**Background**

We are a specialist maker of welding equipment and sell through dealers, who install and service what we build. Their customers weld small steel frames and brackets in batches. They ask for a six-axis arc welding robot arm on its own floor stand, complete with wire feeder and torch. In narrow fixtures their present torch hoses catch on the work and wear out.

**Goals**

- Carry 4 kg at the tool flange, with a reach of 1.5 m to the wrist centre.
- Weld seams up to 1.0 m above the floor and 1.25 m from the column's centre with the torch pointing down.
- Turn 180° each way about the column.
- Reach 180°/s on the three main axes, and 320, 380 and 460°/s on the wrist axes.
- Return to a taught point within 0.1 mm.
- Keep the hose close to the arm between feeder and torch.
- Let a dealer change the hose without opening a gearbox.
- Hold every axis when power fails, and let each be freed by hand.

**Constraints**

- 400 a year. This is a middle-priced machine: cost matters, but not at the expense of seam quality.
- The fixed part fits a plan of 700 x 600 mm. The complete set weighs at most 420 kg, for a small forklift.
- Indoor use among dust and spatter, protection IP40.
- It plugs into our existing cabinet, which holds the drive amplifiers: one M40 power connector, one M23 signal connector, 24 V for brakes.
- The torch hose is 30 mm thick, the welding bundle 40 mm and the wire conduit 12 mm.
- We are machine builders. The volume doesn't pay for dies for large housings, and pieces too big for our machining centre can take only light cuts.

**Design reasoning**

**What the arm has to hold**

1. **The stretched arm sizes the shoulder.** I estimate 45 kg for the lower arm, 21 for the elbow, 10 for feeder and bracket, 14 for the upper arm and 5 for the wrist. Stretched level with 4 kg at the flange, the shoulder carries 9.81 x (45 x 0.35 + 21 x 0.70 + 10 x 0.47 + 14 x 1.05 + 5 x 1.42 + 4 x 1.55) = 620 N m. The elbow carries about 120 N m.

2. **Link lengths come from the reach.** The shoulder lies 150 mm ahead of the column's axis, the lower arm is 700 mm, and the wrist centre lies 640 mm out and 110 mm up from the elbow. That gives 150 + 700 + 649 = 1,499 mm. A 500 mm stand puts the shoulder 987 mm above the floor, near the height of the work.

**Where the hose runs**

3. **The hose goes through the roll axis.** Slung outside, a 30 mm hose sweeps round the arm with every roll and catches on fixtures. Here the feeder sits behind the elbow with its outlet on the roll axis. The hose passes a 45 mm bore in the roll shaft, in a liner with a 35 mm way, and meets the torch inside the 40 mm bore of the tool flange. A feeder on the floor would need a hose that also crosses shoulder and elbow.

4. **The upper arm is a beam beside the hose.** A closed tube round the hose would hide it and put the bend drive in its way. The beam is hollow, with 5 mm walls, and holds motor 5. The hose lies open beside it, so it can be seen and drawn out.

5. **The lower arm is bolted on from one side.** A fork would need a second bearing line at each joint. At the shoulder, twelve M10 screws of class 12.9 at about 45 kN hold 12 x 45 x 0.12 x 0.049 = 3.2 kN m by friction, against a peak of 1.8. Ten M8 at the elbow hold about 1.0 kN m against 0.6.

**Drives**

6. **Axes 1 to 4 use our own spur trains.** Bought precision reducers would have less play. Spur trains put the motor off the axis, leave the centre free for cables, and are cut from bar without special tooling. Axes 1 and 2 have the same pinions and intermediate wheels, which are therefore made 800 times a year each.

| Axis | Motor torque x ratio | Rated after losses | Needed |
|---|---|---|---|
| 1 | 4.9 x 122 = 598 N m | 540 | inertia only |
| 2 | 6.8 x 122 = 830 | 780 | 620 |
| 3 | 2.4 x 122 = 293 | 250 | 120 |
| 4 | 0.95 x 69 = 66 | 55 | about 23 |
| 5 | 0.64 x 67 = 43 | 28 | about 14 |
| 6 | 0.32 x 53 = 17 | 14 | about 2 |

   With the arm stretched, axis 1 turns roughly 77 kg m², its own rotor and gears apart. At 540 N m, reaching 180°/s takes at least 3.14 x 77 / 540 = 0.45 s.

7. **Play is taken up where gravity can't do it.** The arm's weight keeps axes 2 to 4 on one flank until the load reverses. Axis 1 has no such load, so a sprung ring beside its fixed gear grips the pinion's teeth: six springs of 154 N at 95 mm give 88 N m. The two meshes behind it keep their play.

8. **The bend axis gets a hollow strain wave unit.** A toothed belt drives it from the motor in the beam. The unit is rated 39 N m, and its hollow shaft lets motor 6's cables through. Axis 6 has a planetary gearhead beside the hose, driving a ring gear round the 40 mm bore.

9. **Bearings follow the tilting loads.** One crossed roller bearing, 240 mm across and rated 135 kN static, carries the whole arm. Shoulder and elbow run on opposed taper rollers, preloaded by shims picked from measured parts.

**A whole turn, and a stop**

10. **Axis 1 stops on a swinging dog.** A fixed stop would use up its own width of the 360°. The dog is pushed aside by a pin on the turning part and meets a buffer about 3° past either end. Pin, dog and buffers are renewed after a blow at speed. That they stop the stretched arm isn't shown: its 0.5 x 77 x 3.14² = 380 J must be worked out against a 5 mm buffer wall and the pin's bending. Axes 2 and 3 have polyurethane buffers; axes 4 to 6 rely on the controller.

11. **Each motor has a spring-applied brake.** At the shoulder 12 x 122 = 1,460 N m stands against 620; the elbow has 4 x 122 = 488 against 120, and axes 4 to 6 have 104, 67 and 21 against 23, 14 and 2. Six buttons under a guard on the base release one brake each.

**Cables that twist**

12. **Every crossing has its own free length.** The cables are made for 360° a metre. About a metre lies round the inside of the base for axis 1. The wrist's four cables take the roll in a loop behind the shaft. Motor 6's two take the bend as a flat spiral under the belt cover. Trunk cables are gripped on both sides of shoulder and elbow.

**Making it**

- **Base, turning housing, swivel pan, shoulder cover and lower arm:** ductile iron, sand cast. Patterns suit 400 a year; dies don't. Walls are drafted 1.5° in the main. Base and lower arm are too big for the machining centre, so they are milled lightly and their bearing or hub seats ground.
- **Elbow housing, upper arm, wrist body and their cast covers:** A356, sand cast, because this mass hangs on the shoulder. Bearing seats are bored in one set-up with the dowel holes, which sets the gear centres.
- **Gears:** 16MnCr5, hobbed, case hardened, flanks ground.
- **Roll shaft and tool flange:** 42CrMo4, turned, with hardened and ground seal tracks.
- **Stand and brackets:** S235 plate and sheet, cut, and bent or welded where needed.
- **Cable guides:** printed PA12 for the four intricate ones. The bushes at shoulder and elbow are moulded PA6, as two simple shapes cover four places.
- **Rubber plugs and collars:** NBR, cut from sheet.
- **Bought:** motors, wrist reducers, bearings, seals, belt, junction box, feeder and torch.

**Putting it together and servicing it**

1. Weld the stand and bolt on the base.
2. Mesh the axis 1 gears on the bench and lower them as one into the swivel pan. Two gear screws lie under a wheel, so they go in first and are tightened with the pan turned back 45°.
3. Close the turning housing and slide the motor into mesh from outside; its pilot has 0.5 mm of float.
4. Build the shoulder train, then hang on the lower arm.
5. Build elbow and upper arm on the bench and bolt them on. A rubber ring goes onto the roll shaft before the upper arm.
6. Thread the harness, lay the rubber collars round its trunk, seal the liner's cable channel, close windows and covers, fill with oil, and fit feeder and torch.
7. Wherever the arm is to move, anchor the foot to the floor first: the weight resists tipping with 378 x 9.81 x 0.25 = 927 N m, against a shoulder peak of 1,800. Then calibrate at the zero notches.

To change the hose, undo the feeder coupling and the torch's three flange screws. No gearbox is opened.

**Check against the brief**

The model that follows still lacks the changes below, and must not be released without them.

- **4 kg:** met by calculation for holding, at rated torque; fast moves draw more than that and are to be tested.
- **Reach 1.5 m:** 1,499 mm, met to the nearest centimetre.
- **Seam at 1.0 m:** met at the outer limit. With the nozzle upright the wrist centre is about 0.47 m above the shoulder, so it reaches 150 + √(1,349² − 470²) = 1,414 mm. The torch's 22° neck takes at most 388 x sin 22° = 145 mm from that, which leaves 1,269 mm.
- **±180°:** met by the joint, its stop and the inner harness; whether the hanging welding bundle follows freely is to be tested.
- **Speeds:** to be tested. The motors must run at 3,650 to 4,220 rpm, above the 2,800 to 3,000 rpm at which they give their rated power and torque. Lifting the stretched arm at 180°/s takes 620 x 3.14 / 0.94 = 2,070 W from a 2,000 W motor, so the maker's torque curves must first show that the motors suffice.
- **0.1 mm:** missed where the load on axes 1 to 4 reverses. The output mesh alone gives 0.10 / 114 x 1,349 = 1.2 mm at the wrist from axis 2, 0.07 / 72 x 649 = 0.6 mm from axis 3, and up to 0.07 / 65 x 200 = 0.2 mm at the flange from axis 4. On axis 1 the two meshes behind the sprung one leave (0.08 / 70 / 5.85 + 0.04 / 57 / 27.3) x 1,499 = 0.33 mm at the wrist. Angle encoders on these four axes themselves, read finer than 206,265 x 0.1 / √((1,349 + 649 + 2 x 200)² + 1,699²) = 7.0 arc seconds because the errors of axes 2 and 3 add at the flange and axis 1's lies square to them, must let the controller correct this; their fit and price have to be worked out. Approached from one side, it is to be tested.
- **Hose close to the arm:** met in the layout. With the wrist folded it bows out to 73 mm from the roll axis, beside a 67 mm housing, and some bends are tighter than three diameters. Axes 4 and 6 together can twist it by 155 + 200 = 355° in 0.94 m. Its maker's limits for bend and twist must be set against these, and its life tested.
- **Hose change:** no gearbox is opened, but the hose's feeder end has to pass the 35 mm liner; to be tested with the hose that is bought.
- **Holding and release:** met by calculation. With the cabinet's supply dead, the buttons alone would free nothing, so a 24 V battery of 2 Ah comes with each robot. Once the cabinet is switched off, the battery's plug takes the place of the cabinet's in the power socket and feeds the buttons. One brake draws up to 1 A, which gives 2 / 1 = 2 hours. The battery must be kept charged, and the arm slung before its shoulder or elbow is freed.
- **Plan:** 623 x 500 mm over the connector guard, met.
- **Mass:** about 378 kg estimated, and 1 kg for the release battery, without the wider gears, deeper housings and encoders; to be weighed with them.
- **IP40:** to be tested. The openings that would let the 1 mm test wire in are closed. Rubber collars fill the 3.5 mm gaps round the plugs in the motor hood, where protection would otherwise rest on the motor, and rubber plugs shut the lower arm's two windows. In the cable bushes at shoulder and elbow, slit collars leave 12.5 - 12 = 0.5 mm round the trunk. The wrist lid ends 138 - 137.5 = 0.5 mm from the barrel, and the deck's grommet leaves about 0.5 mm beside the signal trunk. Roll cover and upper arm stand 3 mm apart, so a rubber ring on the roll shaft closes the way into the beam behind them, and soft sealing compound fills the mouth of the liner's cable channel. How the collars and the turning trunk wear each other is to be tested too. Spatter-proof jackets for the open hose and signal trunk are still to be chosen.
- **Cabinet connectors:** one M40 and one M23, met in size. Motors, brakes and earth take 18 + 3 + 1 = 22 of the M40's 26 poles; the cabinet's pin layout and its 24 V for release must be checked against them.
- **Cost:** not costed; to be worked out before release.

The output teeth of axes 1 to 3 pass their fatigue limit at peak torque (axis 1's gear carries (1,400 + 88) / 0.114 / 28 = 466 N/mm, axis 2's 1,800 / 0.114 / 34 = 464), so the controller keeps peaks for emergency stops. If they break, no brake holds the arm: they must be widened to stay below that limit. The width has to be worked out, and deepens the housings.

Other weak spots stay open: above 88 N m the sprung ring yields, so along a seam the controller must keep the stretched arm below 88 / 77 = 1.1 rad/s². The wrist's cable loop and spiral are tight and need a cycling test. Fully folded, the arm must open before axis 4 turns, which the controller has to enforce.

design.py (build123d, millimetres) builds the pieces and their assembly, and ends with product, the parts list, where each made piece names the folder of its shop programs. Its other words: bodies: what moves as one, the first standing still; joins: how the copies of a body hold; joints: a tree, each at 0 in the pose drawn; stops: copies that meet at the end of a range; couples: gears, screws, belts and cables; followers: pushed along until they touch; cables: drawn only; order: each copy with the way it comes from, and how far; show: about six seconds of the product at work; stands: false if it is held, hung or bolted down; mounted: what a wall, door or bench holds; pushed: stays until it is moved on; yearly: how many are made in a year; spec: the ratings, loads, sizes and flows of such a product; drives: what moves each axis; tools: tool points with their payload; tolerances: datums, sizes and fits that matter, by piece. Part 1 of 6:

FILE: design.py
"""Six-axis arc welding robot, 4 kg at 1.5 m, with the torch hose through its upper arm; on a stand, with wire feeder and torch."""
import math
from bisect import bisect
from dataclasses import dataclass, replace
from functools import cache
from itertools import accumulate
from types import SimpleNamespace as Sizes

from build123d import *


# ---------------------------------------------------------------- terms that the sizes are written in
# Each link has its own frame: x forward, y to the left, z up, with the lower arm upright and the upper arm level.
# A point on a face gives the two other coordinates in x, y, z order. An outline is a band stretched round circles (a, b, radius).
WAYS = {"+X": Vector(1, 0, 0), "-X": Vector(-1, 0, 0), "+Y": Vector(0, 1, 0), "-Y": Vector(0, -1, 0), "+Z": Vector(0, 0, 1), "-Z": Vector(0, 0, -1)}
PITCH = {3: 0.5, 4: 0.7, 5: 0.8, 6: 1, 8: 1.25, 10: 1.5, 12: 1.75, 16: 2}  # ISO 261 coarse
CLEAR = {3: 3.4, 4: 4.5, 5: 5.5, 6: 6.6, 8: 9, 10: 11, 16: 18}  # ISO 273
CAP_HEAD = {3: (5.5, 2.5), 4: (7, 3), 5: (8.5, 4), 6: (10, 5), 8: (13, 6), 10: (16, 8)}  # ISO 4762: head, key
DRAFT = 1.5
SLOPE = math.tan(math.radians(DRAFT))
LEAD_IN = 0.5
SLIP = 0.04  # a spigot is so much under its bore
SHRINK_STRAIN, SHRINK_LIMITS = 0.0017, (0.02, 0.08)  # a shaft is so much over the bore that is shrunk onto it
CLOSE_FIT = 0.01  # the same, for a ground spigot that centres a gear or a link
JOURNAL_FIT = 0.01  # a small journal is so much over the bore of its bearing
ALLOY_FIT = 0.04  # an output bearing's seat in aluminium is so much under its outer ring, which stays tight when the casting is warm
DRILL_POINT = 140
CENTRE = (0, 0)


def spot(way, level, point=CENTRE):
    """The point of a face that lies square to this way at this level."""
    xyz = list(point[:2])
    xyz.insert("XYZ".index(way[-1]), level)
    return Vector(*xyz)


def shrunk(bore):
    """The shaft for this bore."""
    return bore + sorted([round(SHRINK_STRAIN * bore, 2), *SHRINK_LIMITS])[1]


def sense(way):
    return 1 if way[0] == "+" else -1


def back(way):
    return "+-"[way[0] == "+"] + way[1]


def facing(way, level, point=CENTRE):
    """The place at that point whose z runs along the way."""
    return Location(Plane(spot(way, level, point), x_dir=spot(way, 0, (1, 0)), z_dir=WAYS[way]))


def polar(radius, angle, centre=CENTRE):
    return centre[0] + radius * math.cos(math.radians(angle)), centre[1] + radius * math.sin(math.radians(angle))


def heading(a, b):
    return math.degrees(math.atan2(b[1] - a[1], b[0] - a[0]))


def ring(diameter, count, start=0, centre=CENTRE):
    return [polar(diameter / 2, start + 360 * k / count, centre) for k in range(count)]


def grid(firsts, seconds, *radius):
    return [(a, b, *radius) for a in firsts for b in seconds]


def oblong(length, width, radius):
    return grid((radius - length / 2, length / 2 - radius), (radius - width / 2, width / 2 - radius), radius)


def grown(outline, by):
    return [(a, b, r + by) for a, b, r in outline]


def rim(outline, inset, *angles):
    """Points inside an outline's edge: for each of its circles a list of angles."""
    return [polar(r - inset, angle, (a, b)) for (a, b, r), some in zip(outline, angles) for angle in some]


@dataclass(frozen=True)
class Holes:
    """Like holes in one face; way points out of their mouths. kind: drill, tap, ream (H7), seat (H7, flat floor) or pocket."""
    way: str
    level: float
    points: list
    d: float
    depth: float
    kind: str = "drill"
    through: bool = False
    fine: float = 0
    turn: float = 0  # of the whole pattern, about z

    @property
    def pitch(self):
        return self.fine or PITCH[self.d]

    @property
    def drill(self):
        return round(self.d - self.pitch + 0.01, 1) if self.kind == "tap" else self.d - (0.25 if self.d > 5 else 0.1) * (self.kind == "ream")

    @property
    def drilled(self):
        """Depth of the drill's full diameter."""
        return self.depth + (0 if self.through else 2.5 * self.pitch if self.kind == "tap" else 1.5 * (self.kind == "ream"))

    @property
    def floor(self):
        return self.level - sense(self.way) * self.depth

    def places(self, lift=0):
        return [Rot(0, 0, self.turn) * facing(self.way, self.level + sense(self.way) * lift, p) for p in self.points]

    def cleared(self, grip):
        """The clearance holes of the piece that these threads hold down."""
        return Holes(self.way, self.level + sense(self.way) * grip, self.points, CLEAR[self.d], grip, through=True)

    def mating(self):
        return replace(self, way=back(self.way))

    def from_behind(self):
        return replace(self, way=back(self.way), level=self.floor)

    def below(self, d, depth, kind="pocket", through=False):
        return Holes(self.way, self.floor, self.points, d, depth, kind, through)


class Track(float):
    """The diameter on which a seal runs; its free end has the 30 degree lead-in of DIN 3760."""

    def lead_in(self, rise):
        drop = round(math.sqrt(self) / 4, 1)
        drop = rise if rise < drop + 1 else drop
        return drop, round(drop / math.tan(math.radians(30)), 1)


NOTCH = Sizes(width=4, depth=2.5)


def zero_notch(way, level, centre, angle, outer, inner, depth=NOTCH.depth):
    """A radial notch in a face. Each joint has one on both sides; a gauge blade enters both only when the axis stands at zero."""
    return Sizes(way=way, level=level, depth=depth, floor=level - sense(way) * depth, run=[polar(r, angle, centre) for r in (outer, inner)])


@dataclass(frozen=True)
class Stage:
    """A spur pair, 20 degrees; the pinion's teeth are shifted out and the wheel's in, and each is thinned by half the backlash. start: where the wheel begins along the train."""
    module: float
    pinion: int
    wheel: int
    start: float
    width: float
    backlash: float
    shift: float = 0.3

    @property
    def centres(self):
        return self.module * (self.pinion + self.wheel) / 2

    @property
    def end(self):
        return self.start + self.width

    def teeth(self, which):
        count, shift = (self.pinion, self.shift) if which == "pinion" else (self.wheel, -self.shift)
        return Sizes(module=self.module, count=count, shift=shift, thinned=self.backlash / 2, tip=self.module * (count + 2 + 2 * shift))


def shaft_centres(stages, centre, *angles):
    """Output gear, pinion shafts and motor: each lies at its angle from the one before."""
    return list(accumulate(zip(stages, angles), lambda p, step: polar(step[0].centres, step[1], p), initial=centre))


def about(centres, *radii):
    return [(*c, r) for c, r in zip(centres, radii) if r]


# ---------------------------------------------------------------- axes
STAND_HEIGHT = 500
SHOULDER = (150, 486.5)  # forward of axis 1, above the base face
LOWER_ARM = 700
ROLL_RISE = 110
UPPER_ARM = 640
WRIST = 200
POSE = dict(swivel=147, shoulder=-28, elbow=72, roll=-78, bend=116, twist=-150)
RANGE = dict(swivel=(-180, 180), shoulder=(-90, 150), elbow=(-238, 79), roll=(-155, 155), bend=(-90, 135), twist=(-200, 200))
SPEED = dict(swivel=180, shoulder=180, elbow=180, roll=320, bend=380, twist=460)

# ---------------------------------------------------------------- bearings and seals: bore, outside, width
BEARINGS = {"32924": (120, 165, 29), "32912": (60, 85, 17), "32916": (80, 110, 20), "32908": (40, 62, 15), "32005": (25, 47, 15), "30202": (15, 35, 11.75),
            "6004": (20, 42, 12), "6004 2RS": (20, 42, 12), "6300": (10, 35, 11), "6200": (10, 30, 9), "61816": (80, 100, 10), "61911": (55, 80, 13)}
WIDE_PLAY = ("61816", "61911")  # clearance C4, 0.04 to 0.07, of which their tight seats take 0.035
SLEW = Sizes(bore=115, d=240, width=28, track=178, inner_circle=139, outer_circle=217, count=12, sink=8.6, level=150)
TWIST_BEARING = Sizes(bore=60, d=90, width=13, track=74, level=165)
SEALS = {"Swivel seal": (160, 190, 15), "Cable tube seal": (70, 90, 10), "Shoulder seal": (120, 150, 12), "Shoulder tail seal": (45, 62, 8),
         "Elbow seal": (80, 100, 10), "Elbow tail seal": (30, 47, 7), "Roll seal": (75, 95, 10), "Roll tail seal": (55, 72, 8),
         "Twist seal": (70, 85, 8), "Twist tail seal": (50, 60, 7)}
SHELTERED = ("Swivel seal",)  # behind the sealed slewing bearing, it needs no dust lip
# The upper bearings of train 1 stand above its oil. The fast shaft's is sealed and greased for life; the slow shaft's is greased through a nipple in the deck,
# and a sheet steel ring, clamped under its cone, keeps the grease in.
GREASE_RING = Sizes(d=46, thick=0.3, height=3.6)
DECK_BEARINGS = {"32005": GREASE_RING.thick, "6004 2RS": 0}  # and what lies between each and its shaft's shoulder
RELIEF = 1.5  # under a bearing, so that the seat's floor touches the outer ring only
SHIM = Sizes(thick=0.5, width=5, play=0.2)  # one behind an outer ring of each shaft; its thickness is picked from the measured seats and shaft before they meet, and preloads the bearings

# ---------------------------------------------------------------- servomotors; lengths: stator, brake, resolver
# A pinion's shank is shrunk into a socket (H6) in the shaft, and a spring pin (ISO 8752) goes through both.
MOTOR_100 = Sizes(square=100, circle=115, screw=6, pilot=95, flange=10, lengths=(120, 38, 24), shaft=(22, 30), socket=(12, 22), pin=(4, 20))
MOTOR_80 = Sizes(square=80, circle=90, screw=6, pilot=70, flange=10, lengths=(88, 34, 22), shaft=(19, 35), socket=(10, 16), pin=(3, 16))
MOTOR_60 = Sizes(square=60, circle=70, screw=5, pilot=50, flange=6, lengths=(72, 28, 18), shaft=(14, 28), socket=(8, 14), pin=(2.5, 12))
MOTOR_60_SHORT = Sizes(square=60, circle=70, screw=4, pilot=50, flange=6, lengths=(48, 22, 14), shaft=(11, 30), socket=None)
MOTOR_40 = Sizes(square=40, circle=46, screw=0, pilot=0, flange=5, lengths=(54, 22, 14), shaft=(8, 12), socket=None)
SPRING_PIN_TAPERS = {2.5: 0.5, 3: 0.6, 4: 0.75, 6: 1.3}  # by the diameter
PILOT_HEIGHT = 3
PILOT_FLOAT = 0.5  # a pilot's seat is so much wider, so that the motor is slid into its mesh before its screws are tightened
O_RING = Sizes(cord=2, squeezed=1.6)  # under the pilot of each motor that stands in oil

# ---------------------------------------------------------------- gear trains, from the output to the motor
# All flanks are ground after hardening, to ISO 1328 grade 4; their grinding stock is left off
# The bearings sit straight in the castings, whose seats are bored in one set-up with their dowels; only the motors are slid into mesh, from outside.
# Each mesh has more backlash than the places of its bores, run-out, fits and 15 K between gears and case can take from it together.
# The arm's weight keeps axes 2 to 4 on one flank; on axis 1 a sprung scissor ring does.
BORE_POSITION, MAIN_BORE_POSITION = 0.04, 0.06  # in the elbow, and in the large iron castings
WHEEL_KEYS = {30: Sizes(width=8, height=7, length=20, shaft=4, hub=3.3), 22: Sizes(width=6, height=6, length=14, shaft=3.5, hub=2.8)}  # DIN 6885 A, by seat; they back up the shrink fits
GEAR_ROOM = 3  # between a gear's side and the casting
MAIN_STAGES = [Stage(3, 13, 76, 0, 34, 0.1), Stage(2, 15, 70, 37, 20, 0.08), Stage(1.5, 17, 76, 60, 12, 0.04)]  # 122 to 1
ELBOW_STAGES = [Stage(2, 13, 72, 0, 24, 0.07), Stage(1.25, 15, 70, 26, 14, 0.06), Stage(1, 17, 80, 42, 9, 0.04)]  # 122 to 1
ROLL_STAGES = [Stage(1.25, 12, 104, 0, 16, 0.07, shift=0.4), Stage(0.8, 13, 104, 18, 9, 0.04, shift=0.4)]  # 69 to 1
MAIN_SET = dict(stages=MAIN_STAGES, bearings=("32005", "6004"), seats=(30, 24), motor=MOTOR_100, motor_at=104, pinion_hole=34, name="Main")
SWIVEL_TRAIN = Sizes(**MAIN_SET, way="+Z", level=201, centres=shaft_centres(MAIN_STAGES, CENTRE, 104, 209, 260), motor_turn=0)
SHOULDER_TRAIN = Sizes(**MAIN_SET, way="+Y", level=-97, centres=shaft_centres(MAIN_STAGES, SHOULDER, 226, 334, 117), motor_turn=46)
ELBOW_TRAIN = Sizes(stages=ELBOW_STAGES, bearings=("30202", "6300"), seats=(22, 16), motor=MOTOR_80, motor_at=88, pinion_hole=24, name="Elbow",
                    way="+Y", level=-81, centres=shaft_centres(ELBOW_STAGES, CENTRE, -32, 223, 160), motor_turn=0)
ROLL_AXIS = (0, ROLL_RISE)
ROLL_TRAIN = Sizes(stages=ROLL_STAGES, bearings=("6200",), seats=(12,), motor=MOTOR_60, motor_at=57, pinion_hole=18, name="Roll",
                   way="-X", level=101, centres=shaft_centres(ROLL_STAGES, ROLL_AXIS, -25, -45), motor_turn=0)


def along(train, distance):
    return train.level + sense(train.way) * distance


def front(train):
    """Level of the gear chamber's wall on the output side."""
    return along(train, -GEAR_ROOM)


def rear(train):
    """Level of the gear chamber's wall on the motor side."""
    return along(train, train.stages[-1].end + GEAR_ROOM)


def seat(way, level, point, size, shim=0):
    return Holes(way, level, [point], size[1], size[2] + shim, "seat")


def shaft_bearings(train, side):
    """The pinion shafts' bearings in the front or the rear wall, and how deep their backs lie in it."""
    spacers = DECK_BEARINGS if (train.way, side) == ("+Z", "rear") else dict.fromkeys(train.bearings, 0)
    return [(name, BEARINGS[name][2] + spacer) for name, spacer in spacers.items()]


def bearing_seats(train, side):
    way, level = (train.way, front(train)) if side == "front" else (back(train.way), rear(train))
    return [Holes(way, level, [c], BEARINGS[name][1], deep + SHIM.thick * (side == "rear"), "seat") for c, (name, deep) in zip(train.centres[1:], shaft_bearings(train, side))]


def shaft_seats(train, side):
    """The bearings' seats, and the reliefs under them."""
    seats = bearing_seats(train, side)
    return seats + [s.below(s.d - 6, RELIEF) for s in seats]


def output_seats(way, level, point, bearing, seal, wall, shim=0, tight=0):
    """Bearing seat, seal seat and the lip behind it, through a wall."""
    first = seat(way, level, point, BEARINGS[bearing], shim)
    second = first.below(SEALS[seal][1], SEALS[seal][2] + 1 - shim, "seat")
    return [replace(first, d=first.d - tight), second, second.below(SEALS[seal][0] + 4, wall - first.depth - second.depth, through=True)]


def motor_seat(train):
    """Pilot bore, hole for the pinion, and four threads."""
    motor, level, centre = train.motor, along(train, train.motor_at), train.centres[-1]
    turn = train.motor_turn * (-1 if train.way in ("+Y", "-X") else 1)
    pilot = Holes(train.way, level, [centre], motor.pilot + PILOT_FLOAT, PILOT_HEIGHT + O_RING.squeezed, "seat")
    return [pilot, pilot.below(train.pinion_hole, abs(pilot.floor - rear(train)), through=True),
            Holes(train.way, level, ring(motor.circle, 4, 45 + turn, centre), motor.screw, 11, "tap")]


# ---------------------------------------------------------------- stand
STAND_TOP = Sizes(length=580, width=464, thick=25, corner=10)
STAND_TOP_HOLES = Holes("+Z", 0, grid((-80,), (-90, 90)), 9, STAND_TOP.thick, through=True)  # it is screwed to the mill's table through them
STAND_FOOT = Sizes(length=610, width=500, thick=15, corner=10, anchors=grid((-272, 272), (-218, 218)), anchor=22)
STAND_WALL = Sizes(length=456, width=370, thick=5, bend=8, height=STAND_HEIGHT - STAND_TOP.thick - STAND_FOOT.thick)

# ---------------------------------------------------------------- base
BASE_DRUM = [(172, 0), (169, 108), (150, 142), (148, 172)]  # radius, height
BASE_ROOM = [(160, 0), (157, 102), (143, 126)]
BASE_BOX = grid((-226, -60), (-120, 120), 18)
BASE_BOX_HEIGHT = 169
BASE_REAR = -240
BASE_WINDOW = grid((-92, 92), (40, 124), 14)
BASE_WELL = Sizes(r=126, floor=143, pedestal=87, bore=70)
BASE_WALL = 12
FEET = [(228, 0), (-80, 200), (-80, -200)]
FOOT = Sizes(r=42, height=34, root=58, top=138, pocket=29, bolt=60)
FOOT_THREADS = Holes("+Z", 0, FEET, 16, STAND_TOP.thick, "tap", True)
FOOT_FACES = Holes("+Z", FOOT.height + 2, FEET, 36, 2, "pocket")
SLEEVE = Sizes(d=22, bore=17, length=12)
SLEEVE_SEATS = Holes("+Z", 0, FEET[1:], SLEEVE.d, SLEEVE.length / 2, "seat")
RATING_PLATE = Sizes(width=96, height=64, thick=1, corner=3, angle=78, out=175, level=60)
PANEL = Sizes(outline=grid((-116, 116), (18, 150), 8), thick=6)
PANEL_THREADS = Holes("-X", BASE_REAR, grid((-115, 115), (26,)), 6, 12, "tap")
GUARD_THREADS = Holes("-X", BASE_REAR, grid((-115, 115), (82, 142)), 6, 12, "tap")
GUARD = Sizes(width=200, depth=72, low=58, high=170, flange=26, eaves=154, hole=7.5, thick=2, bend=2)
POWER_SOCKET = Sizes(at=(58, 110), hole=40, collar=50, out=30, deep=22)  # M40 circular connector
SIGNAL_SOCKET = Sizes(at=(58, 48), hole=23, collar=30, out=22, deep=16)  # M23 circular connector
BRAKE_BUTTON = Sizes(places=grid((-8, 14), (74, 98, 122)), hole=12, collar=15, out=6, deep=22)  # one for each axis, deep under the guard's roof
BOARD = Sizes(width=100, height=80, thick=1.6, at=(-60, 82), holes=grid((-45, 45), (-35, 35)), hole=3.2, standoff=10)
BOARD_PLUGS = dict(cabinet=(27, -31), battery=(30, 31), swivel=(-26, 31), shoulder=(2, 31), arm=(-16, -31))
BOARD_THREADS = Holes("+X", BASE_REAR, [(BOARD.at[0] - b, BOARD.at[1] + a) for a, b in BOARD.holes], 3, PANEL.thick, "tap", True)
SHELF = Sizes(near=-16, far=26, end=-106, top=52, thick=6)  # welded to the panel; a clip on it keeps the harness's twist off the plugs
BATTERY = Sizes(at=(-190, 4), size=(54, 20, 18), ear=2, pitch=66)
BATTERY_THREADS = Holes("-Z", SHELF.top - SHELF.thick, ring(BATTERY.pitch, 2, 0, BATTERY.at), 3, SHELF.thick, "tap", True)
CLIP = Sizes(at=(-120, 16), d=30, middle=17.8, width=15, wide=17.4, band=1, bend=1.5, legs=2.2, screw=19.5, hole=6.4, end=27, run=10.5, arc=305)
CLIP_THREAD = Holes("-Z", SHELF.top + CLIP.legs, [(CLIP.at[0], CLIP.at[1] - CLIP.screw)], 6, 5.2, "tap", True)  # ISO 4032 nut, with a flat against the loop
CLIP_HOLE = CLIP_THREAD.cleared(CLIP.legs + SHELF.thick)
LUG = Sizes(hole=5.3, palm=8.5, thick=1.7, tube=4.8, wire=2.5, barrel=7, end=15.75)
EARTH_WASHER = (5.3, 10, 1)  # ISO 7089
EARTH_BOSS = Sizes(r=9, height=6)
BASE_EARTH = Holes("-Z", BASE_ROOM[-1][1] - EARTH_BOSS.height, [(-70, 70)], 5, 10, "tap")
PANEL_EARTH = Holes("+X", BASE_REAR, [(92, 72)], 5, PANEL.thick, "tap", True)
# From the clip the harness lies in one turn round the drum: a metre of it takes the twist of axis 1, and the panel draws out on it. x, y, z, heading
HARNESS_LOOP = [(-52, -26, 54, -65), (40, -114, 24, 0), (122, 0, 18, 90), (56, 126, 22, 160), (-24, 74, 58, -71)]
LASHING_THREADS = [Holes(way, sense(way) * 159, [(0, 137)], 16, 18, "tap") for way in ("+Y", "-Y")]  # for lashing eyes
SWIVEL_DOWELS = Holes("+Z", SLEW.level, ring(92, 2), 8, 11, "ream")  # they centre and clock the fixed gear
BASE_NOTCH = zero_notch("+Z", BASE_DRUM[-1][1], CENTRE, 0, 156, 134)

# The stop pin on the swivel pan swings a dog against one of two buffers, so that axis 1 makes a whole turn.
STOP_ANGLE = -17
STOP_PIN = Sizes(at=polar(186, STOP_ANGLE), d=25, low=176, lug=236, high=255, boss=21, thread=16, screwed=20, relief=(13, 4), flats=22)
DOG = Sizes(at=polar(236, 180 + STOP_ANGLE), hub=11, nose=7, length=55, thick=19.8, level=172, pivot=12, buffer_out=44, buffer_angle=62)
DOG_THREAD = Holes("+Z", DOG.level, [DOG.at], 10, 18, "tap")
# Each buffer is a polyurethane ring on a hardened pin or a cast peg. Buffers, pins and dog are crash parts, renewed after a blow at speed.
DOG_BUFFER = Sizes(d=26, bore=16, height=20, post=40)
SHOULDER_BUFFER = Sizes(d=50, bore=20, height=40, post=65, seat=30, cap=4, out=190, boss=23)
ELBOW_BUFFER = Sizes(d=40, bore=24, height=13, out=86)
OVERRUN = 3  # degrees from the end of a range to its buffer
DOG_POST_SEATS = Holes("+Z", DOG.level, [polar(DOG.buffer_out, STOP_ANGLE + s * DOG.buffer_angle, DOG.at) for s in (-1, 1)], DOG_BUFFER.bore, DOG_BUFFER.post - DOG_BUFFER.height, "seat")
DOG_SWING = round(DOG.buffer_angle - math.degrees(math.asin((DOG.hub + DOG_BUFFER.d / 2) / DOG.buffer_out) - math.asin((DOG.hub - DOG.nose) / DOG.length)), 1)
DOG_LAND = [*((*p, 18) for p in DOG_POST_SEATS.points), (*DOG.at, 13)]

# ---------------------------------------------------------------- swivel pan and turning housing
DECK = Sizes(level=rear(SWIVEL_TRAIN), top=304, pad=along(SWIVEL_TRAIN, SWIVEL_TRAIN.motor_at), parting=-52, wall=22)
DECK_OUTLINE = [*about(SWIVEL_TRAIN.centres, 146, 97, 84), (-172, DECK.parting, 30), (-166, 72, 30), (126, DECK.parting, 30)]
PAN = Sizes(low=175, belly=222, step=235, sump=about(SWIVEL_TRAIN.centres, 120, 37, 33.5), well=about(SWIVEL_TRAIN.centres, 121, 29, 26))
SLEW_SEAT = Holes("-Z", PAN.low, [CENTRE], SLEW.d, SLEW.level + SLEW.width - PAN.low, "seat")
SLEW_OUTER_THREADS = Holes("-Z", SLEW_SEAT.floor, ring(SLEW.outer_circle, SLEW.count), 8, 12, "tap")
SLEW_INNER_THREADS = Holes("+Z", SLEW.level, ring(SLEW.inner_circle, SLEW.count), 8, 15, "tap")
SWIVEL_SEAL_SEAT = SLEW_SEAT.below(SEALS["Swivel seal"][1], 16, "seat")
SWIVEL_SEAL_LIP = SWIVEL_SEAL_SEAT.below(182, front(SWIVEL_TRAIN) - SWIVEL_SEAL_SEAT.floor, through=True)
DECK_THREADS = Holes("+Z", DECK.level, rim(DECK_OUTLINE, 11, (22, 258, 272), (25, 65, 110), (125,), (215,), (170,)) + [(-84, -111)], 10, 20, "tap")
DECK_GRIP = 17
DECK_SINKS = Holes("+Z", DECK.pad, DECK_THREADS.points, 18, DECK.pad - DECK.level - DECK_GRIP, "pocket")
DECK_DOWELS = Holes("+Z", DECK.level, rim(DECK_OUTLINE, 11, (284,), (88,)), 8, 11, "ream")
STOP_PIN_SEAT = Holes("-Z", STOP_PIN.lug, [STOP_PIN.at], STOP_PIN.d, STOP_PIN.high - STOP_PIN.lug, "seat")  # it takes the blow off the thread
STOP_PIN_THREAD = STOP_PIN_SEAT.below(STOP_PIN.thread, DECK.level - STOP_PIN.high, "tap", True)
OIL_PLUG = Sizes(d=12, pitch=1.5, collar=17, height=3, length=12, key=6)  # DIN 908
PAN_DRAIN = Holes("-Z", PAN.belly + 2, [(-156, -30)], OIL_PLUG.d, PAN.step - PAN.belly - 2, "tap", True, OIL_PLUG.pitch)
NECK_DRAIN = Holes("+X", 144, [(0, 210)], 22, 28, "tap", True, OIL_PLUG.pitch, turn=-63)
NECK_PLUG = Sizes(length=10, key=10, sunk=3)  # DIN 906
PAN_NOTCH = zero_notch("-Z", PAN.low, CENTRE, 0, 150, 134)
PAN_RELIEF = Holes("+Z", DECK.level, [(112, -105)], 26, 4, "pocket")  # under the shoulder cover's edge
DECK_FILLER = Holes("+Z", 298, [(22, 118)], OIL_PLUG.d, 298 - DECK.level, "tap", True, OIL_PLUG.pitch)
NIPPLE = Sizes(d=6, deep=5.5, flats=7, body=3, head=7.5, bead=6.5, level=299.5)  # DIN 71412 A
NIPPLE_THREAD = Holes("+Z", NIPPLE.level, SWIVEL_TRAIN.centres[1:2], NIPPLE.d, NIPPLE.level - bearing_seats(SWIVEL_TRAIN, "rear")[0].floor - RELIEF, "tap", True)
CABLE_TUBE = Sizes(d=70, bore=60, low=190, high=291)
TUBE_SEAL_SEAT = Holes("-Z", DECK.level, [CENTRE], SEALS["Cable tube seal"][1], 11, "seat")
TUBE_ROOM = TUBE_SEAL_SEAT.below(74, 6)
# The grommet shuts the way down into the base; the cables slide in it, the signal trunk aslant. Each hole is slit to the rim: it is laid round the
# finished harness, whose plugs have passed the open hole, and is folded into its groove from above
GROMMET = Sizes(thick=5, tight=0.5, play=0.5, slot=(9.3, 14), slit=0.4, lip=2)
HARNESS_HOLE = TUBE_ROOM.below(56, 20)
GROMMET_GROOVE = Holes("+Z", HARNESS_HOLE.level + GROMMET.lip + GROMMET.thick, [CENTRE], HARNESS_HOLE.d + 2 * GROMMET.lip, GROMMET.thick, "pocket")
HARNESS_CIRCLE = 32
POWER_TRUNK, SIGNAL_TRUNK = 12, 14
HARNESS = {"power trunk": (POWER_TRUNK, 5), "shoulder power": (9, 72), "swivel power": (9, 125), "swivel resolver": (6, 170), "signal trunk": (SIGNAL_TRUNK, 235), "shoulder resolver": (6, 305)}  # diameter, angle
SWIVEL_GEAR = Sizes(hub=160, recess=156, web=216, spigot=27, hole=8.5, face=28)
BONDED_SEAL = (8.7, 14, 1)
# The scissor ring has the swivel gear's teeth and turns on its collar, under three washers. Springs in the gear's pockets push on pins in the ring with 88 N m in all,
# so that gear and ring grip the pinion's teeth between them. Ring and gear are pinned in line through the setting hole until the pinion is in
SCISSOR = Sizes(thick=8, bore=174, rebate=182, lip=3, play=0.1, circle=190, pin=(6, 16), washer=(5.3, 15, 1))  # ISO 8752, ISO 7093
SCISSOR_SPRING = Sizes(wire=1.6, d=9.6, coils=5.5, free=21.5, fitted=15)  # DIN 2098, 154 N as fitted
SPRING_POCKET = Sizes(width=10, depth=10, seat=-12, cross=6)  # a cross slot gives the spring a flat seat
SPRING_ANGLES = range(0, 360, 60)
SCISSOR_THREADS = Holes("+Z", SWIVEL_GEAR.face + SCISSOR.lip + SCISSOR.play, ring((SWIVEL_GEAR.recess + SCISSOR.bore) / 2, 3, 45), 5, 8, "tap")
SETTING_HOLE = Holes("+Z", SWIVEL_GEAR.face, [polar(SCISSOR.circle / 2, 90)], 5, 8, "ream")
HOOD = Sizes(outline=grid((-174, -74), (-50, 62), 22), top=515, wall=4, edge=14, ear=10, land_edge=-48, cap=(-157, -32, 13), cap_height=5, collar=7)  # collar: how far the plugs' collars lie inside the widest flank
HOOD_THREADS = Holes("+Z", DECK.pad, [(-100, -86), (-140, 98)], 6, 12, "tap")
HOOD_LAND = grown(HOOD.outline, 3) + [(*p, 14) for p in HOOD_THREADS.points]

CASE_OUTLINE = about(SHOULDER_TRAIN.centres, 140, 94, 81) + [(258, 602, 26)]
CASE_BACK = Sizes(level=-8, outline=about(SHOULDER_TRAIN.centres, 88, 72, 78) + [(205, 545, 20)], pad=about(SHOULDER_TRAIN.centres, 56, 36, 34, 72))
CASE_FOOT = [(-96, 6, 140), (DECK.parting, 4, 142), (-4, 42, 130)]  # y, and from x to x
CASE_RIBS = [(60, 110), (104, 70)]  # x, and how far they run out over the deck
CASE_CHAMBER = [(-60, about(SHOULDER_TRAIN.centres, 122, 77, 64)), (-37, about(SHOULDER_TRAIN.centres, 84, 76, 63)), (-22, about(SHOULDER_TRAIN.centres, 72, 56, 62))]  # floor, outline
CASE_THREADS = Holes("-Y", front(SHOULDER_TRAIN), rim(CASE_OUTLINE, 10, (-40, -5, 88, 122, 156), (180, 256), (282, 322), (45,)), 8, 16, "tap")
CASE_DOWELS = Holes("-Y", front(SHOULDER_TRAIN), rim(CASE_OUTLINE, 10, (18,), (204,)), 8, 11, "ream")
CASE_TAIL_SEATS = output_seats("-Y", rear(SHOULDER_TRAIN), SHOULDER, "32912", "Shoulder tail seal", 31, SHIM.thick)
CASE_MOTOR_FACE = Holes("+Y", along(SHOULDER_TRAIN, SHOULDER_TRAIN.motor_at + 2), SHOULDER_TRAIN.centres[-1:], 138, 2, "pocket")
SHOULDER_COVER = Sizes(outline=about(SHOULDER_TRAIN.centres, 140, 94, 81) + CASE_OUTLINE[3:], thick=22, boss=[(116, 32), (100, 44)], grip=15)
SHOULDER_SEATS = output_seats("+Y", front(SHOULDER_TRAIN), SHOULDER, "32924", "Shoulder seal", 44)
ARM_FLANK = 98  # from the lower arm's middle to where a buffer meets it
SHOULDER_LEAD = OVERRUN + math.degrees(math.asin((ARM_FLANK + SHOULDER_BUFFER.d / 2) / SHOULDER_BUFFER.out))
SHOULDER_POST_SEATS = Holes("-Y", -148, [polar(SHOULDER_BUFFER.out, 90 - end + side * SHOULDER_LEAD, SHOULDER) for end, side in zip(RANGE["shoulder"], (1, -1))],
                            SHOULDER_BUFFER.bore, SHOULDER_BUFFER.seat, "seat")
SHOULDER_NOTCH = zero_notch("-Y", SHOULDER_SEATS[-1].floor, SHOULDER, 0, 106, 76)
# Drain and level plug. Filled to the upper one, the oil covers the lowest rollers of both output bearings and wets the lips of both seals.
SHOULDER_PLUGS = Holes("-Y", -120, [(150, 312), (20, 475)], OIL_PLUG.d, 20, "tap", True, OIL_PLUG.pitch)

# ---------------------------------------------------------------- lower arm
ARM_PARTING = -167
# along the arm; rear and front edge; outer and inner face
ARM_ROWS = [(*row, 4, ARM_PARTING) for row in [(-100, -100, 100, -213, -149), (12, -100, 100, -214, -149), (150, -98, 96, -218, -147), (280, -95, 89, -216, -139),
                                              (400, -92, 83, -212, -129), (530, -86, 77, -205, -125), (630, -76, 71, -198, -123), (692, -69, 69, -194, -122), (769, -69, 69, -194, -122)]]
ARM_ENDS = dict(start=(100, "z"), end=(69, "z"), at=Plane((0, 0, 0), x_dir=(0, 0, 1), z_dir=(0, 1, 0)))
ARM_WALL = 8
ARM_HUBS = [Sizes(at=CENTRE, face=-146, pad=84, spigot=120, deep=5, grip=15, circle=98, count=12, screw=10, opening=120, cover=148, seat=-207, dowel=(52, 8, 9)),
            Sizes(at=(0, LOWER_ARM), face=-119, pad=56, spigot=80, deep=4, grip=14, circle=60, count=10, screw=8, opening=80, cover=106, seat=-187, dowel=(34.5, 5, 8))]  # dowel: radius, diameter, depth
ARM_COVER_THICK = 3
CAP_PLUG = Sizes(hole=30, head=35, tall=1.5, deep=10.1, wall=1.35, barb=0.5)
CAP_PLUG_HOLE = Holes("-Y", ARM_HUBS[1].seat - ARM_COVER_THICK, [(0, LOWER_ARM - 12)], CAP_PLUG.hole, ARM_COVER_THICK, through=True)
ARM_WINDOWS = [grid((-4, 30), (104,), 16), grid((4, 26), (626,), 13)]
ARM_BOSSES = [Holes("-Y", level, grid((-48, 52), (z,)), 8, 12, "tap") for z, level in ((362, -220), (530, -212))]  # for the user's equipment
ARM_BOSS = 12
FLANK_PAD = Sizes(outline=grid((94, 98), (61, 116), 6), sides=(-192, -155))  # on the front, above the shoulder
STOP_BLOCK = Sizes(at=(0, LOWER_ARM - ELBOW_BUFFER.out), width=15, length=27, corner=3.5, height=16, grip=9)  # the elbow's buffer meets its flat sides
STOP_BLOCK_OUTLINE = [(a, STOP_BLOCK.at[1] + b, r) for a, b, r in oblong(STOP_BLOCK.width, STOP_BLOCK.length, STOP_BLOCK.corner)]
STOP_BLOCK_SEAT = Sizes(outline=grown(STOP_BLOCK_OUTLINE, 0.1), depth=3)  # it takes the blow off the screws
ARM_STOP_THREADS = Holes("+Y", ARM_HUBS[1].face - STOP_BLOCK_SEAT.depth, ring(14, 2, 90, STOP_BLOCK.at), 5, 11, "tap", True)
ARM_PADS = [[(*hub.at, hub.pad), *lug] for hub, lug in zip(ARM_HUBS, ([], [(*STOP_BLOCK.at, 17)]))]
SADDLE = Sizes(bed=SIGNAL_TRUNK - 0.5, pitch=36, screw=5, width=48, length=22, height=9.5, edge=1.5)
ARM_SADDLE_THREADS = [Holes("-Y", level, ring(SADDLE.pitch, 2, 0, at), 5, 8, "tap") for at, level in (((0, 166), -222), ((0, 585), -207))]
DECK_SADDLE_THREADS = Holes("+Z", DECK.pad, ring(SADDLE.pitch, 2, 0, (-42, -108)), 5, 8, "tap")
SADDLE_LAND = grid((-62, -22), (-114, -50), 9)
SADDLE_SEAT = Sizes(outline=grid((-74, -16), (DECK.pad + 6,), 6), end=-96)
# The power trunk is gripped on both sides of each joint: by a P-clip behind the shoulder's case, by two inside the lower arm, which are reached through
# its windows, and by its gland. Two bell-mouthed bushes line the bore of each gear from end to end
TRUNK_CLIP = Sizes(d=POWER_TRUNK, middle=8.3, width=12, wide=14.4, band=0.8, bend=1.5, legs=1.8, screw=13.5, hole=5.3, end=19.5, run=5.9, arc=289)
CASE_CLIP_THREAD = Holes("+Y", CASE_MOTOR_FACE.level, [(30, 392)], 5, 9, "tap")
ARM_CLIP_THREADS = [Holes("-Y", level, [(x, window[0][1])], 5, 9, "tap") for level, x, window in zip((-171, -148), (26, 19), ARM_WINDOWS)]
CLIP_BOSS = Sizes(r=9, height=20)
BUSH = Sizes(wall=2, head=9, bell=6, step=1.5, rim=5, play=0.1, draft=0.6)
SHOULDER_BUSH = Sizes(d=32, length=79)
ELBOW_BUSH = Sizes(d=22, length=61)
# Rubber cut from sheet keeps the 1 mm test wire of IP40 out. The plugs are prised out of the windows to reach the clips
WINDOW_PLUG = Sizes(levels=(-209, -190), thick=6, tight=0.1)  # levels of their inner faces


def hub_holes(hub):
    """At one end of the lower arm: spigot bore, bolt ring, dowel, zero notch, and the seat and threads of its round cover."""
    spigot = Holes("+Y", hub.face, [hub.at], hub.spigot, hub.deep, "seat")
    bolts = Holes("-Y", spigot.floor, ring(hub.circle, hub.count, 0, hub.at), hub.screw, 2.2 * hub.screw, "tap")
    recess = Holes("-Y", hub.seat - 12, [hub.at], hub.cover + 2, 12, "pocket")
    opening = recess.below(hub.opening, spigot.floor - hub.grip - hub.seat)
    return Sizes(spigot=spigot, bolts=bolts, recess=recess, opening=opening, passage=spigot.below(hub.spigot - 40, hub.grip, through=True),
                 cover=Holes("-Y", hub.seat, ring((hub.cover + hub.opening) / 2, 3, 30, hub.at), 6, 8, "tap"),
                 dowel=Holes("+Y", spigot.floor, [polar(hub.dowel[0], 180 / hub.count, hub.at)], *hub.dowel[1:], "ream"),
                 notch=zero_notch("+Y", hub.face, hub.at, 0, hub.pad + 4, hub.pad - 8, 2))


# ---------------------------------------------------------------- elbow housing
ELBOW_OUTLINE = about(ELBOW_TRAIN.centres, 92, 64, 60)
ELBOW_BACK = 4
ELBOW_PAD = [(*ELBOW_TRAIN.centres[-1], 54), (0, 0, 36), (62, -72, 30), (95, -48, 30)]
ELBOW_CHAMBER = [(-54, about(ELBOW_TRAIN.centres, 78, 50, 46)), (-27, [(-16, 0, 58), *about(ELBOW_TRAIN.centres, 0, 49, 45, 18)])]  # floor, outline
ELBOW_THREADS = Holes("-Y", front(ELBOW_TRAIN), rim(ELBOW_OUTLINE, 7, (40, 85, 130, 175, 220), (12, -36), (-62, -125)), 6, 14, "tap")
ELBOW_DOWELS = Holes("-Y", front(ELBOW_TRAIN), rim(ELBOW_OUTLINE, 7, (108,), (), (-92,)), 6, 9, "ream")
ELBOW_TAIL_SEATS = output_seats("-Y", rear(ELBOW_TRAIN), CENTRE, "32908", "Elbow tail seal", 36, SHIM.thick, ALLOY_FIT)
ELBOW_MOTOR_FACE = Holes("+Y", along(ELBOW_TRAIN, ELBOW_TRAIN.motor_at + 2), ELBOW_TRAIN.centres[-1:], 110, 2, "pocket")
ELBOW_COVER = Sizes(thick=20, boss=63, height=33, grip=13)
ELBOW_SEATS = output_seats("+Y", front(ELBOW_TRAIN), CENTRE, "32916", "Elbow seal", ELBOW_COVER.height, tight=ALLOY_FIT)
ELBOW_FACE = front(ELBOW_TRAIN) - ELBOW_COVER.thick
ELBOW_PEG = Sizes(at=polar(ELBOW_BUFFER.out, sum(RANGE["elbow"]) / 2 + 90), top=ELBOW_FACE - ELBOW_BUFFER.height)
ELBOW_NOTCH = zero_notch("-Y", ELBOW_SEATS[-1].floor, CENTRE, 0, 66, 48)
ELBOW_PLUG = Holes("-Y", ELBOW_FACE + 2, [(26, -113)], OIL_PLUG.d, ELBOW_COVER.thick - 2, "tap", True, OIL_PLUG.pitch)
FEEDER_LUG = Sizes(outline=[(-76, 40, 18), (-76, -48, 18), (-30, 0, 60)], near=-72, face=-95)
FEEDER_LUG_THREADS = Holes("-X", FEEDER_LUG.face, grid((-44, -10), (-44, 12)), 8, 13, "tap")
HARNESS_BRACKET = Sizes(outline=[(106, -68, 10), (112, -44, 10), (153, 0, 10), (153, 32, 10), (117, 32, 10)], thick=6)
HARNESS_BRACKET_THREADS = Holes("-Y", ELBOW_FACE, [c[:2] for c in HARNESS_BRACKET.outline[:2]], 6, 12, "tap")
BRACKET_SADDLE_THREADS = Holes("+Y", ELBOW_FACE, ring(SADDLE.pitch, 2, 0, (135, 28)), 5, HARNESS_BRACKET.thick, "tap", True)
# A terminal box with its lid below: 24 power poles and, behind a wall, 28 for the resolvers and their screens. Every cable enters by a gland
JUNCTION = Sizes(xs=(45, 170), ys=(ELBOW_MOTOR_FACE.level, ELBOW_MOTOR_FACE.level + 80), zs=(-104, -47), corner=6, lid=10, ear=4)
SMALL_GLAND, LARGE_GLAND = Sizes(flats=15, length=17), Sizes(flats=24, length=23)  # M12 and M20
GLANDS = {"signal trunk": ("-Y", (150, -74), LARGE_GLAND), "power trunk": ("+Y", (150, -70), LARGE_GLAND),
          "elbow power": ("+Y", (120, -83), SMALL_GLAND), "elbow resolver": ("+Y", (98, -60), SMALL_GLAND),
          "roll power": ("+Z", (128, 74), SMALL_GLAND), "roll resolver": ("+Z", (150, 74), SMALL_GLAND), **{k: ("+Z", (84, 21 + 19 * k), SMALL_GLAND) for k in range(4)}}
JUNCTION_THREADS = Holes("+Y", ELBOW_MOTOR_FACE.level, grid((58, 108), (JUNCTION.zs[1] + 7,)), 5, 9, "tap")

ROLL_OUTLINE = [*about(ROLL_TRAIN.centres, 83, 59, 25), (-50, 159, 31), (50, 159, 31), (0, 49, 31)]
ROLL_REAR = 39
ROLL_PADS = Sizes(top=grid((53, 87), (186, 194), 4), half=48, side=grid((56, 84), (110, 134), 6), face=-88)  # on top of the gear case and on its flank
ROLL_MOTOR_LOBE = Sizes(outline=[(*ROLL_TRAIN.centres[-1], 45), (0, 26, 31), (0, 80, 31)], front=74)
ROLL_CHAMBER = about(ROLL_TRAIN.centres, 71, 47, 13)
ROLL_THREADS = Holes("+X", front(ROLL_TRAIN), rim(ROLL_OUTLINE, 6.5, (180, 228), (20, 262), (-45,), (135,), (45,), (270,)) + [polar(76.5, 90, ROLL_AXIS)], 5, 12, "tap")
ROLL_DOWELS = Holes("+X", front(ROLL_TRAIN), [(-42, 178), (68, 152)], 6, 9, "ream")
ROLL_TAIL_SEATS = output_seats("+X", rear(ROLL_TRAIN), ROLL_AXIS, "61911", "Roll tail seal", rear(ROLL_TRAIN) - ROLL_REAR, SHIM.thick, ALLOY_FIT)
ROLL_MOTOR_FACE = Holes("-X", ROLL_REAR, ROLL_TRAIN.centres[-1:], 82, along(ROLL_TRAIN, ROLL_TRAIN.motor_at) - ROLL_REAR, "pocket")

ROLL_COVER = Sizes(thick=22, nose=62, length=58, grip=15, neck=104, bearing=139, ribs=(45, 135), rib=82)
ROLL_NECK = Holes("-X", front(ROLL_TRAIN), [ROLL_AXIS], ROLL_COVER.neck, ROLL_COVER.bearing - front(ROLL_TRAIN), "pocket")
ROLL_SEATS = output_seats("-X", ROLL_COVER.bearing, ROLL_AXIS, "61816", "Roll seal", ROLL_COVER.length - ROLL_NECK.depth, tight=ALLOY_FIT)
ROLL_PLUG = Holes("+X", front(ROLL_TRAIN) + 20, [(96, 76)], OIL_PLUG.d, 20, "tap", True, OIL_PLUG.pitch)
ROLL_NOTCH = zero_notch("+X", ROLL_SEATS[-1].floor, ROLL_AXIS, 90, 66, 53)
ROLL_SHAFT = Sizes(start=44, end=254, bore=45, step=60, seat=80, body=86, track=166, spigot=70)
ROLL_SHAFT_THREADS = Holes("+X", ROLL_SHAFT.end, ring(57.5, 10, 18), 6, 14, "tap")
ROLL_DOWEL = Holes("+X", ROLL_SHAFT.end, [(-29.5, 0)], 5, 8, "ream")
# A liner in the roll shaft: the hose has a way of its own, and the wrist's four cables lie in a channel behind a wall
LINER = Sizes(way=35, offset=-3.5, wall=1.5, channel=40, play=0.2, collar=(50, 4))
WRIST_CABLES = [Sizes(d=d, at=polar(19.3, angle)) for d, angle in ((4, -26), (4, -9), (5, 9), (5, 26))]  # side by side in the channel: resolvers 6 and 5, motors 5 and 6
# The wrist's cables take the roll in a loop of one and a half turns, from a P-clip on the elbow housing to a tie on the liner's neck, where each has a bed.
# They are gripped untwisted with the roll at zero. A trough in the housing lets them swing round under the hose
LOOP_CLIP = Sizes(**vars(TRUNK_CLIP) | dict(d=10, middle=7.3, screw=12.5, end=18.5, run=5.3, arc=284))
LOOP_CLIP_THREAD = Holes("+Y", ELBOW_MOTOR_FACE.level, [(0, 29)], 5, 9, "tap")
LINER_NECK = Sizes(r=21, start=28, lip=(22.5, 2), tie=34)  # lip: radius, length
TROUGH = Sizes(r=32, xs=(-64, ROLL_REAR + 2))
TIE = Sizes(width=3.6, thick=1.1, head=(5.5, 4, 6.5), squeeze=0.2, play=0.3)  # head: length, height, width
EYELET = Sizes(wall=1.5, rim=2.5, top=37)  # lines the shaft's window

# ---------------------------------------------------------------- upper arm
DRUM = Sizes(start=165, end=272, r=59, room=53, wall=250)
DRUM_COLLAR = Sizes(start=168, thick=4)  # closes the drum round the roll shaft, behind the zero notch
# along the roll axis; inner and outer face; half the width
BEAM_ROWS = [(x, near, far, -half, half, 4, 0) for x, near, far, half in [(150, 22, 130, 44), (230, 26, 136, 48), (275, 38, 138, 49), (320, 44, 138, 50), (360, 42, 138, 51),
                                                                         (398, 40, 138, 52), (462, 40, 138, 53), (510, 68, 138, 52), (565, 98, 138, 51), (620, 98, 138, 52)]]
BEAM_WALL = 5
BEAM_ROOM = Sizes(end=535, roof=122)
BEAM_FACE = 142
BEND_AXIS = (UPPER_ARM, 0)
BEAM_OUTLINE = [(232, 0, 45), (*BEND_AXIS, 67)]
BEAM_WINDOWS = [grid((240, 330), (0,), 24), grid((505, 555), (0,), 16)]
BEND_HOUSING = Sizes(r=66, face=96)
DRUM_NOTCH = zero_notch("-X", DRUM.start, CENTRE, 90, 64, 49)
BEND_NOTCH = zero_notch("-Y", BEND_HOUSING.face, BEND_AXIS, 0, 70, 55)
BEAM_RIB = Sizes(outline=[(200, 94, 4), (402, 98, 4)], top=53)  # along both flanks
BEAM_BOSSES = [Holes(way, sense(way) * 58, [(426, 90), (457, 72)], 5, 6, "tap") for way in ("+Z", "-Z")]  # for the user's equipment
BEAM_BOSS = 8
BEAM_EARS = Holes("+Y", BEAM_FACE, grid((440,), (-64, 64)) + grid((520,), (-67, 67)), 6.6, 12, through=True)  # the casting is bolted to its fixture by them
SPIGOT_SEAT = Holes("-X", DRUM.wall, [CENTRE], ROLL_SHAFT.spigot, ROLL_SHAFT.end - DRUM.wall, "seat")
DRUM_FACE = Holes("+X", DRUM.end, [CENTRE], 72, 4, "pocket")
HOSE_HOLE = SPIGOT_SEAT.below(ROLL_SHAFT.bore, DRUM.end - ROLL_SHAFT.end, through=True)
REDUCER = Sizes(d=115, flange=9, circle=102, count=12, body=90, depth=27.5, out=21, length=55.5, bore=29, shaft=35, face=76, out_circle=57, stub=42, in_circle=35.5,
                ratio=50, level=113, pilot=5)  # hollow strain wave unit, size 25, ordered with a pilot and a pin hole on its output
REDUCER_ROOM = Holes("-Y", BEND_HOUSING.face, [BEND_AXIS], REDUCER.d + 2, REDUCER.level - BEND_HOUSING.face, "pocket")
REDUCER_SEAT = REDUCER_ROOM.below(REDUCER.body, BEAM_FACE - REDUCER.level, "seat", True)
REDUCER_THREADS = Holes("-Y", REDUCER.level, ring(REDUCER.circle, REDUCER.count, 0, BEND_AXIS), 4, 9, "tap")
REDUCER_INPUT = REDUCER.level + REDUCER.length - REDUCER.out - 1
BELT = Sizes(pitch=5, length=560, width=9, small=24, large=32, land=0.57, back=1.17, level=157)  # HTD 5M
GROOVE = Sizes(deep=2.16, root=1.6, flank=6, tip=0.48)  # HTD 5M, ISO 13050
BELT_RADII = [teeth * BELT.pitch / math.tau for teeth in (BELT.small, BELT.large)]
BELT_RUN = (BELT.length - math.pi * sum(BELT_RADII)) / 2
BELT_CENTRES = BELT_RUN - (BELT_RADII[1] - BELT_RADII[0]) ** 2 / (2 * BELT_RUN)
BEND_MOTOR = (UPPER_ARM - BELT_CENTRES, 0)
PULLEY = Sizes(flange=56, recess=5, teeth=4.5, length=16)  # from the reducer's input end
MOTOR_PULLEY = Sizes(hub=26, end=-16, flange=42, screw=4, screw_at=-11.5, flat=5)  # from the middle of the belt
PULLEY_THREADS = Holes("+Z", 0, ring(REDUCER.in_circle, 6), 3, 4.5, "tap", True)
MOTOR_PLATE = Sizes(outline=grid((-43, 43), (-27, 27), 8), thick=4, level=133, slide=3)
MOTOR_PLATE_ROOM = [(BEND_MOTOR[0] + a, b, r) for a, b, r in grid((-46, 46), (-28, 28), 8)]
MOTOR_WINDOW = [(BEND_MOTOR[0] + a, b, r) for a, b, r in grid((-30, 30), (-25, 25), 8)]
MOTOR_PLATE_SLOTS = grid((-43, 43), (-26, 26))
MOTOR_PLATE_THREADS = Holes("+Y", MOTOR_PLATE.level, [(BEND_MOTOR[0] + a, b) for a, b in MOTOR_PLATE_SLOTS], 4, 7, "tap")
BELT_COVER = Sizes(flange=6, wall=4, crown=[(240, 0, 31), (400, 0, 36)], crown_top=157, hood=[(415, 0, 37), (*BEND_AXIS, 42)], hood_top=172, cap=54, cap_top=202)
BELT_COVER_THREADS = Holes("+Y", BEAM_FACE, rim(BEAM_OUTLINE, 6.5, (130, -130), (35, -35, 100, -100)) + grid((345,), (-44.5, 44.5)) + grid((495,), (-52.5, 52.5)), 4, 8, "tap")
# A fixed duct takes motor 6's cables out of the beam, between the belt's strands and up into the belt cover's cap
DUCT = Sizes(d=14, bore=11, start=(516, 124), run=151, bend=18, riser=39, foot=4)
DUCT_THREADS = Holes("+Y", BEAM_FACE, grid((582,), (-12, 12)), 4, 7, "tap")
# There they take the bend like a clock spring: laced edge to edge, they lie in a flat spiral from a tie on the duct's ring to a tie on a reel that turns with the wrist.
# The reel is clamped on the wrist sleeve with the bend at mid-range and the spiral half wound. Its hub stands off the axis, so that the cables turn gently down into the sleeve
SPIRAL = Sizes(floor=181, top=192, wall=2, flange=1.5)
DUCT_RING = Sizes(r=44.5, ledge=37.5, tie=220, window=(172, 227), openings=[(-50, 50), (70, 160), (200, 290)])
REEL = Sizes(hub=(11, 0, 15.5), flanges=(36, 43.5), tie=100, window=[(100, 5), (140, 4.5)], turn=85)  # window: angle on the hub, radius
REEL_COLLAR = Sizes(r=16.5, length=8, play=0.2, slit=1.2, lug=24.5, width=12, screw=20, nut=(5.5, 2.4))

# ---------------------------------------------------------------- wrist
POD = Sizes(outline=[(0, 0, 48), *grid((170,), (-24, 24), 14)], trough=[(0, 0, 38), *grid((128,), (-19, 19), 10)], near=22, far=REDUCER.level - REDUCER.out, floor=81, lid=2)
POD_FACE = Holes("-Y", POD.floor, [CENTRE], 68, 2, "pocket")
POD_SLEEVE_SEAT = POD_FACE.below(38, POD.far - POD_FACE.floor, "seat", True)
REDUCER_OUTPUT_THREADS = Holes("-Y", POD.far, ring(REDUCER.out_circle, REDUCER.count), 4, 8, "tap", True)
POD_PILOT = Holes("+Y", POD.far + REDUCER.pilot - 1, [CENTRE], REDUCER.face, REDUCER.pilot - 1, "seat")  # centres the wrist on the reducer's output
POD_RIM = Sizes(r=43, boss=45)  # round the pilot
POD_DOWEL = Holes("+Y", POD.far, [polar(REDUCER.out_circle / 2, 180 / REDUCER.count)], 4, 5, "ream")
LID_OUTLINE = [(0, 0, 48), *grid((131.5,), (-34, 34), 6)]
LID_THREADS = Holes("-Y", POD.near, [polar(43, a) for a in (135, -135)] + grid((48,), (-40, 40)) + grid((122,), (-35, 35)), 3, 7, "tap")
BARREL = Sizes(r=56, rear=138, front=TWIST_BEARING.level + TWIST_BEARING.width)
TWIST_STAGE = Stage(1, 30, 80, 151, 10, 0.05, shift=0)  # behind a planetary gearhead: 53 to 1 in all
TWIST_MOTOR = (TWIST_STAGE.centres, 0)
GEARHEAD = Sizes(d=50, length=45, pilot=35, circle=44, shaft=12, out=22, ratio=20, level=140)
KEY = Sizes(width=4, height=4, length=10, shaft=2.5, hub=1.8)  # DIN 6885 A, with the depths of its keyways
TWIST_SEAT = Holes("+X", BARREL.front, [CENTRE], TWIST_BEARING.d, TWIST_BEARING.width + SHIM.thick, "seat")
TWIST_CHAMBER = TWIST_SEAT.below(84, 16 - SHIM.thick)
TWIST_TAIL_SEAT = TWIST_CHAMBER.below(*SEALS["Twist tail seal"][1:], "seat")
TWIST_TAIL_LIP = TWIST_TAIL_SEAT.below(SEALS["Twist tail seal"][0] + 2, 7, through=True)
GEARHEAD_SEAT = Holes("+X", BARREL.front, [TWIST_MOTOR], GEARHEAD.pilot + PILOT_FLOAT, BARREL.front - GEARHEAD.level + 3, "seat", True)
GEARHEAD_FACE = Holes("-X", GEARHEAD.level - 8, [TWIST_MOTOR], GEARHEAD.d + 2, 8, "pocket")
GEARHEAD_THREADS = Holes("+X", GEARHEAD.level, [polar(GEARHEAD.circle / 2, a, TWIST_MOTOR) for a in (-90, 0, 90)], 4, 8, "tap", True)
RETAINER = Sizes(outline=[(0, 0, BARREL.r), (*TWIST_MOTOR, 30)], thick=12, grip=7, lip=77)
RETAINER_THREADS = Holes("+X", BARREL.front, [polar(50.5, 45 * k) for k in range(1, 8)], 4, 10, "tap")
TWIST_SEAL_SEAT = Holes("+X", BARREL.front + RETAINER.thick, [CENTRE], *SEALS["Twist seal"][1:], "seat")
FLANGE = Sizes(d=92, thick=8, bore=40, register=62)
RING_GEAR_THREADS = Holes("+X", TWIST_BEARING.level - 3, ring(51, 6, 30), 4, 7, "tap")
FLANGE_GRIP = 30
FLANGE_THREADS = Holes("+X", WRIST, ring(80, 6), 5, FLANGE.thick, "tap", True)
FLANGE_DOWEL = Holes("+X", WRIST, [polar(40, 30)], 5, FLANGE.thick, "ream", True)
POD_NOTCH = zero_notch("+Y", POD.far, CENTRE, 0, 84, 58)
TWIST_MARK = 157.5
RETAINER_NOTCH = zero_notch("+X", TWIST_SEAL_SEAT.level, CENTRE, TWIST_MARK, 60, 46)
FLANGE_NOTCH = zero_notch("+Z", WRIST, CENTRE, TWIST_MARK, 50, 45, FLANGE.thick + 0.5)
WRIST_SLEEVE = Sizes(d=26, bore=22, collar=7, end=175, tight=0.1)

# ---------------------------------------------------------------- torch, feeder and its bracket
ADAPTER_THICK = 10
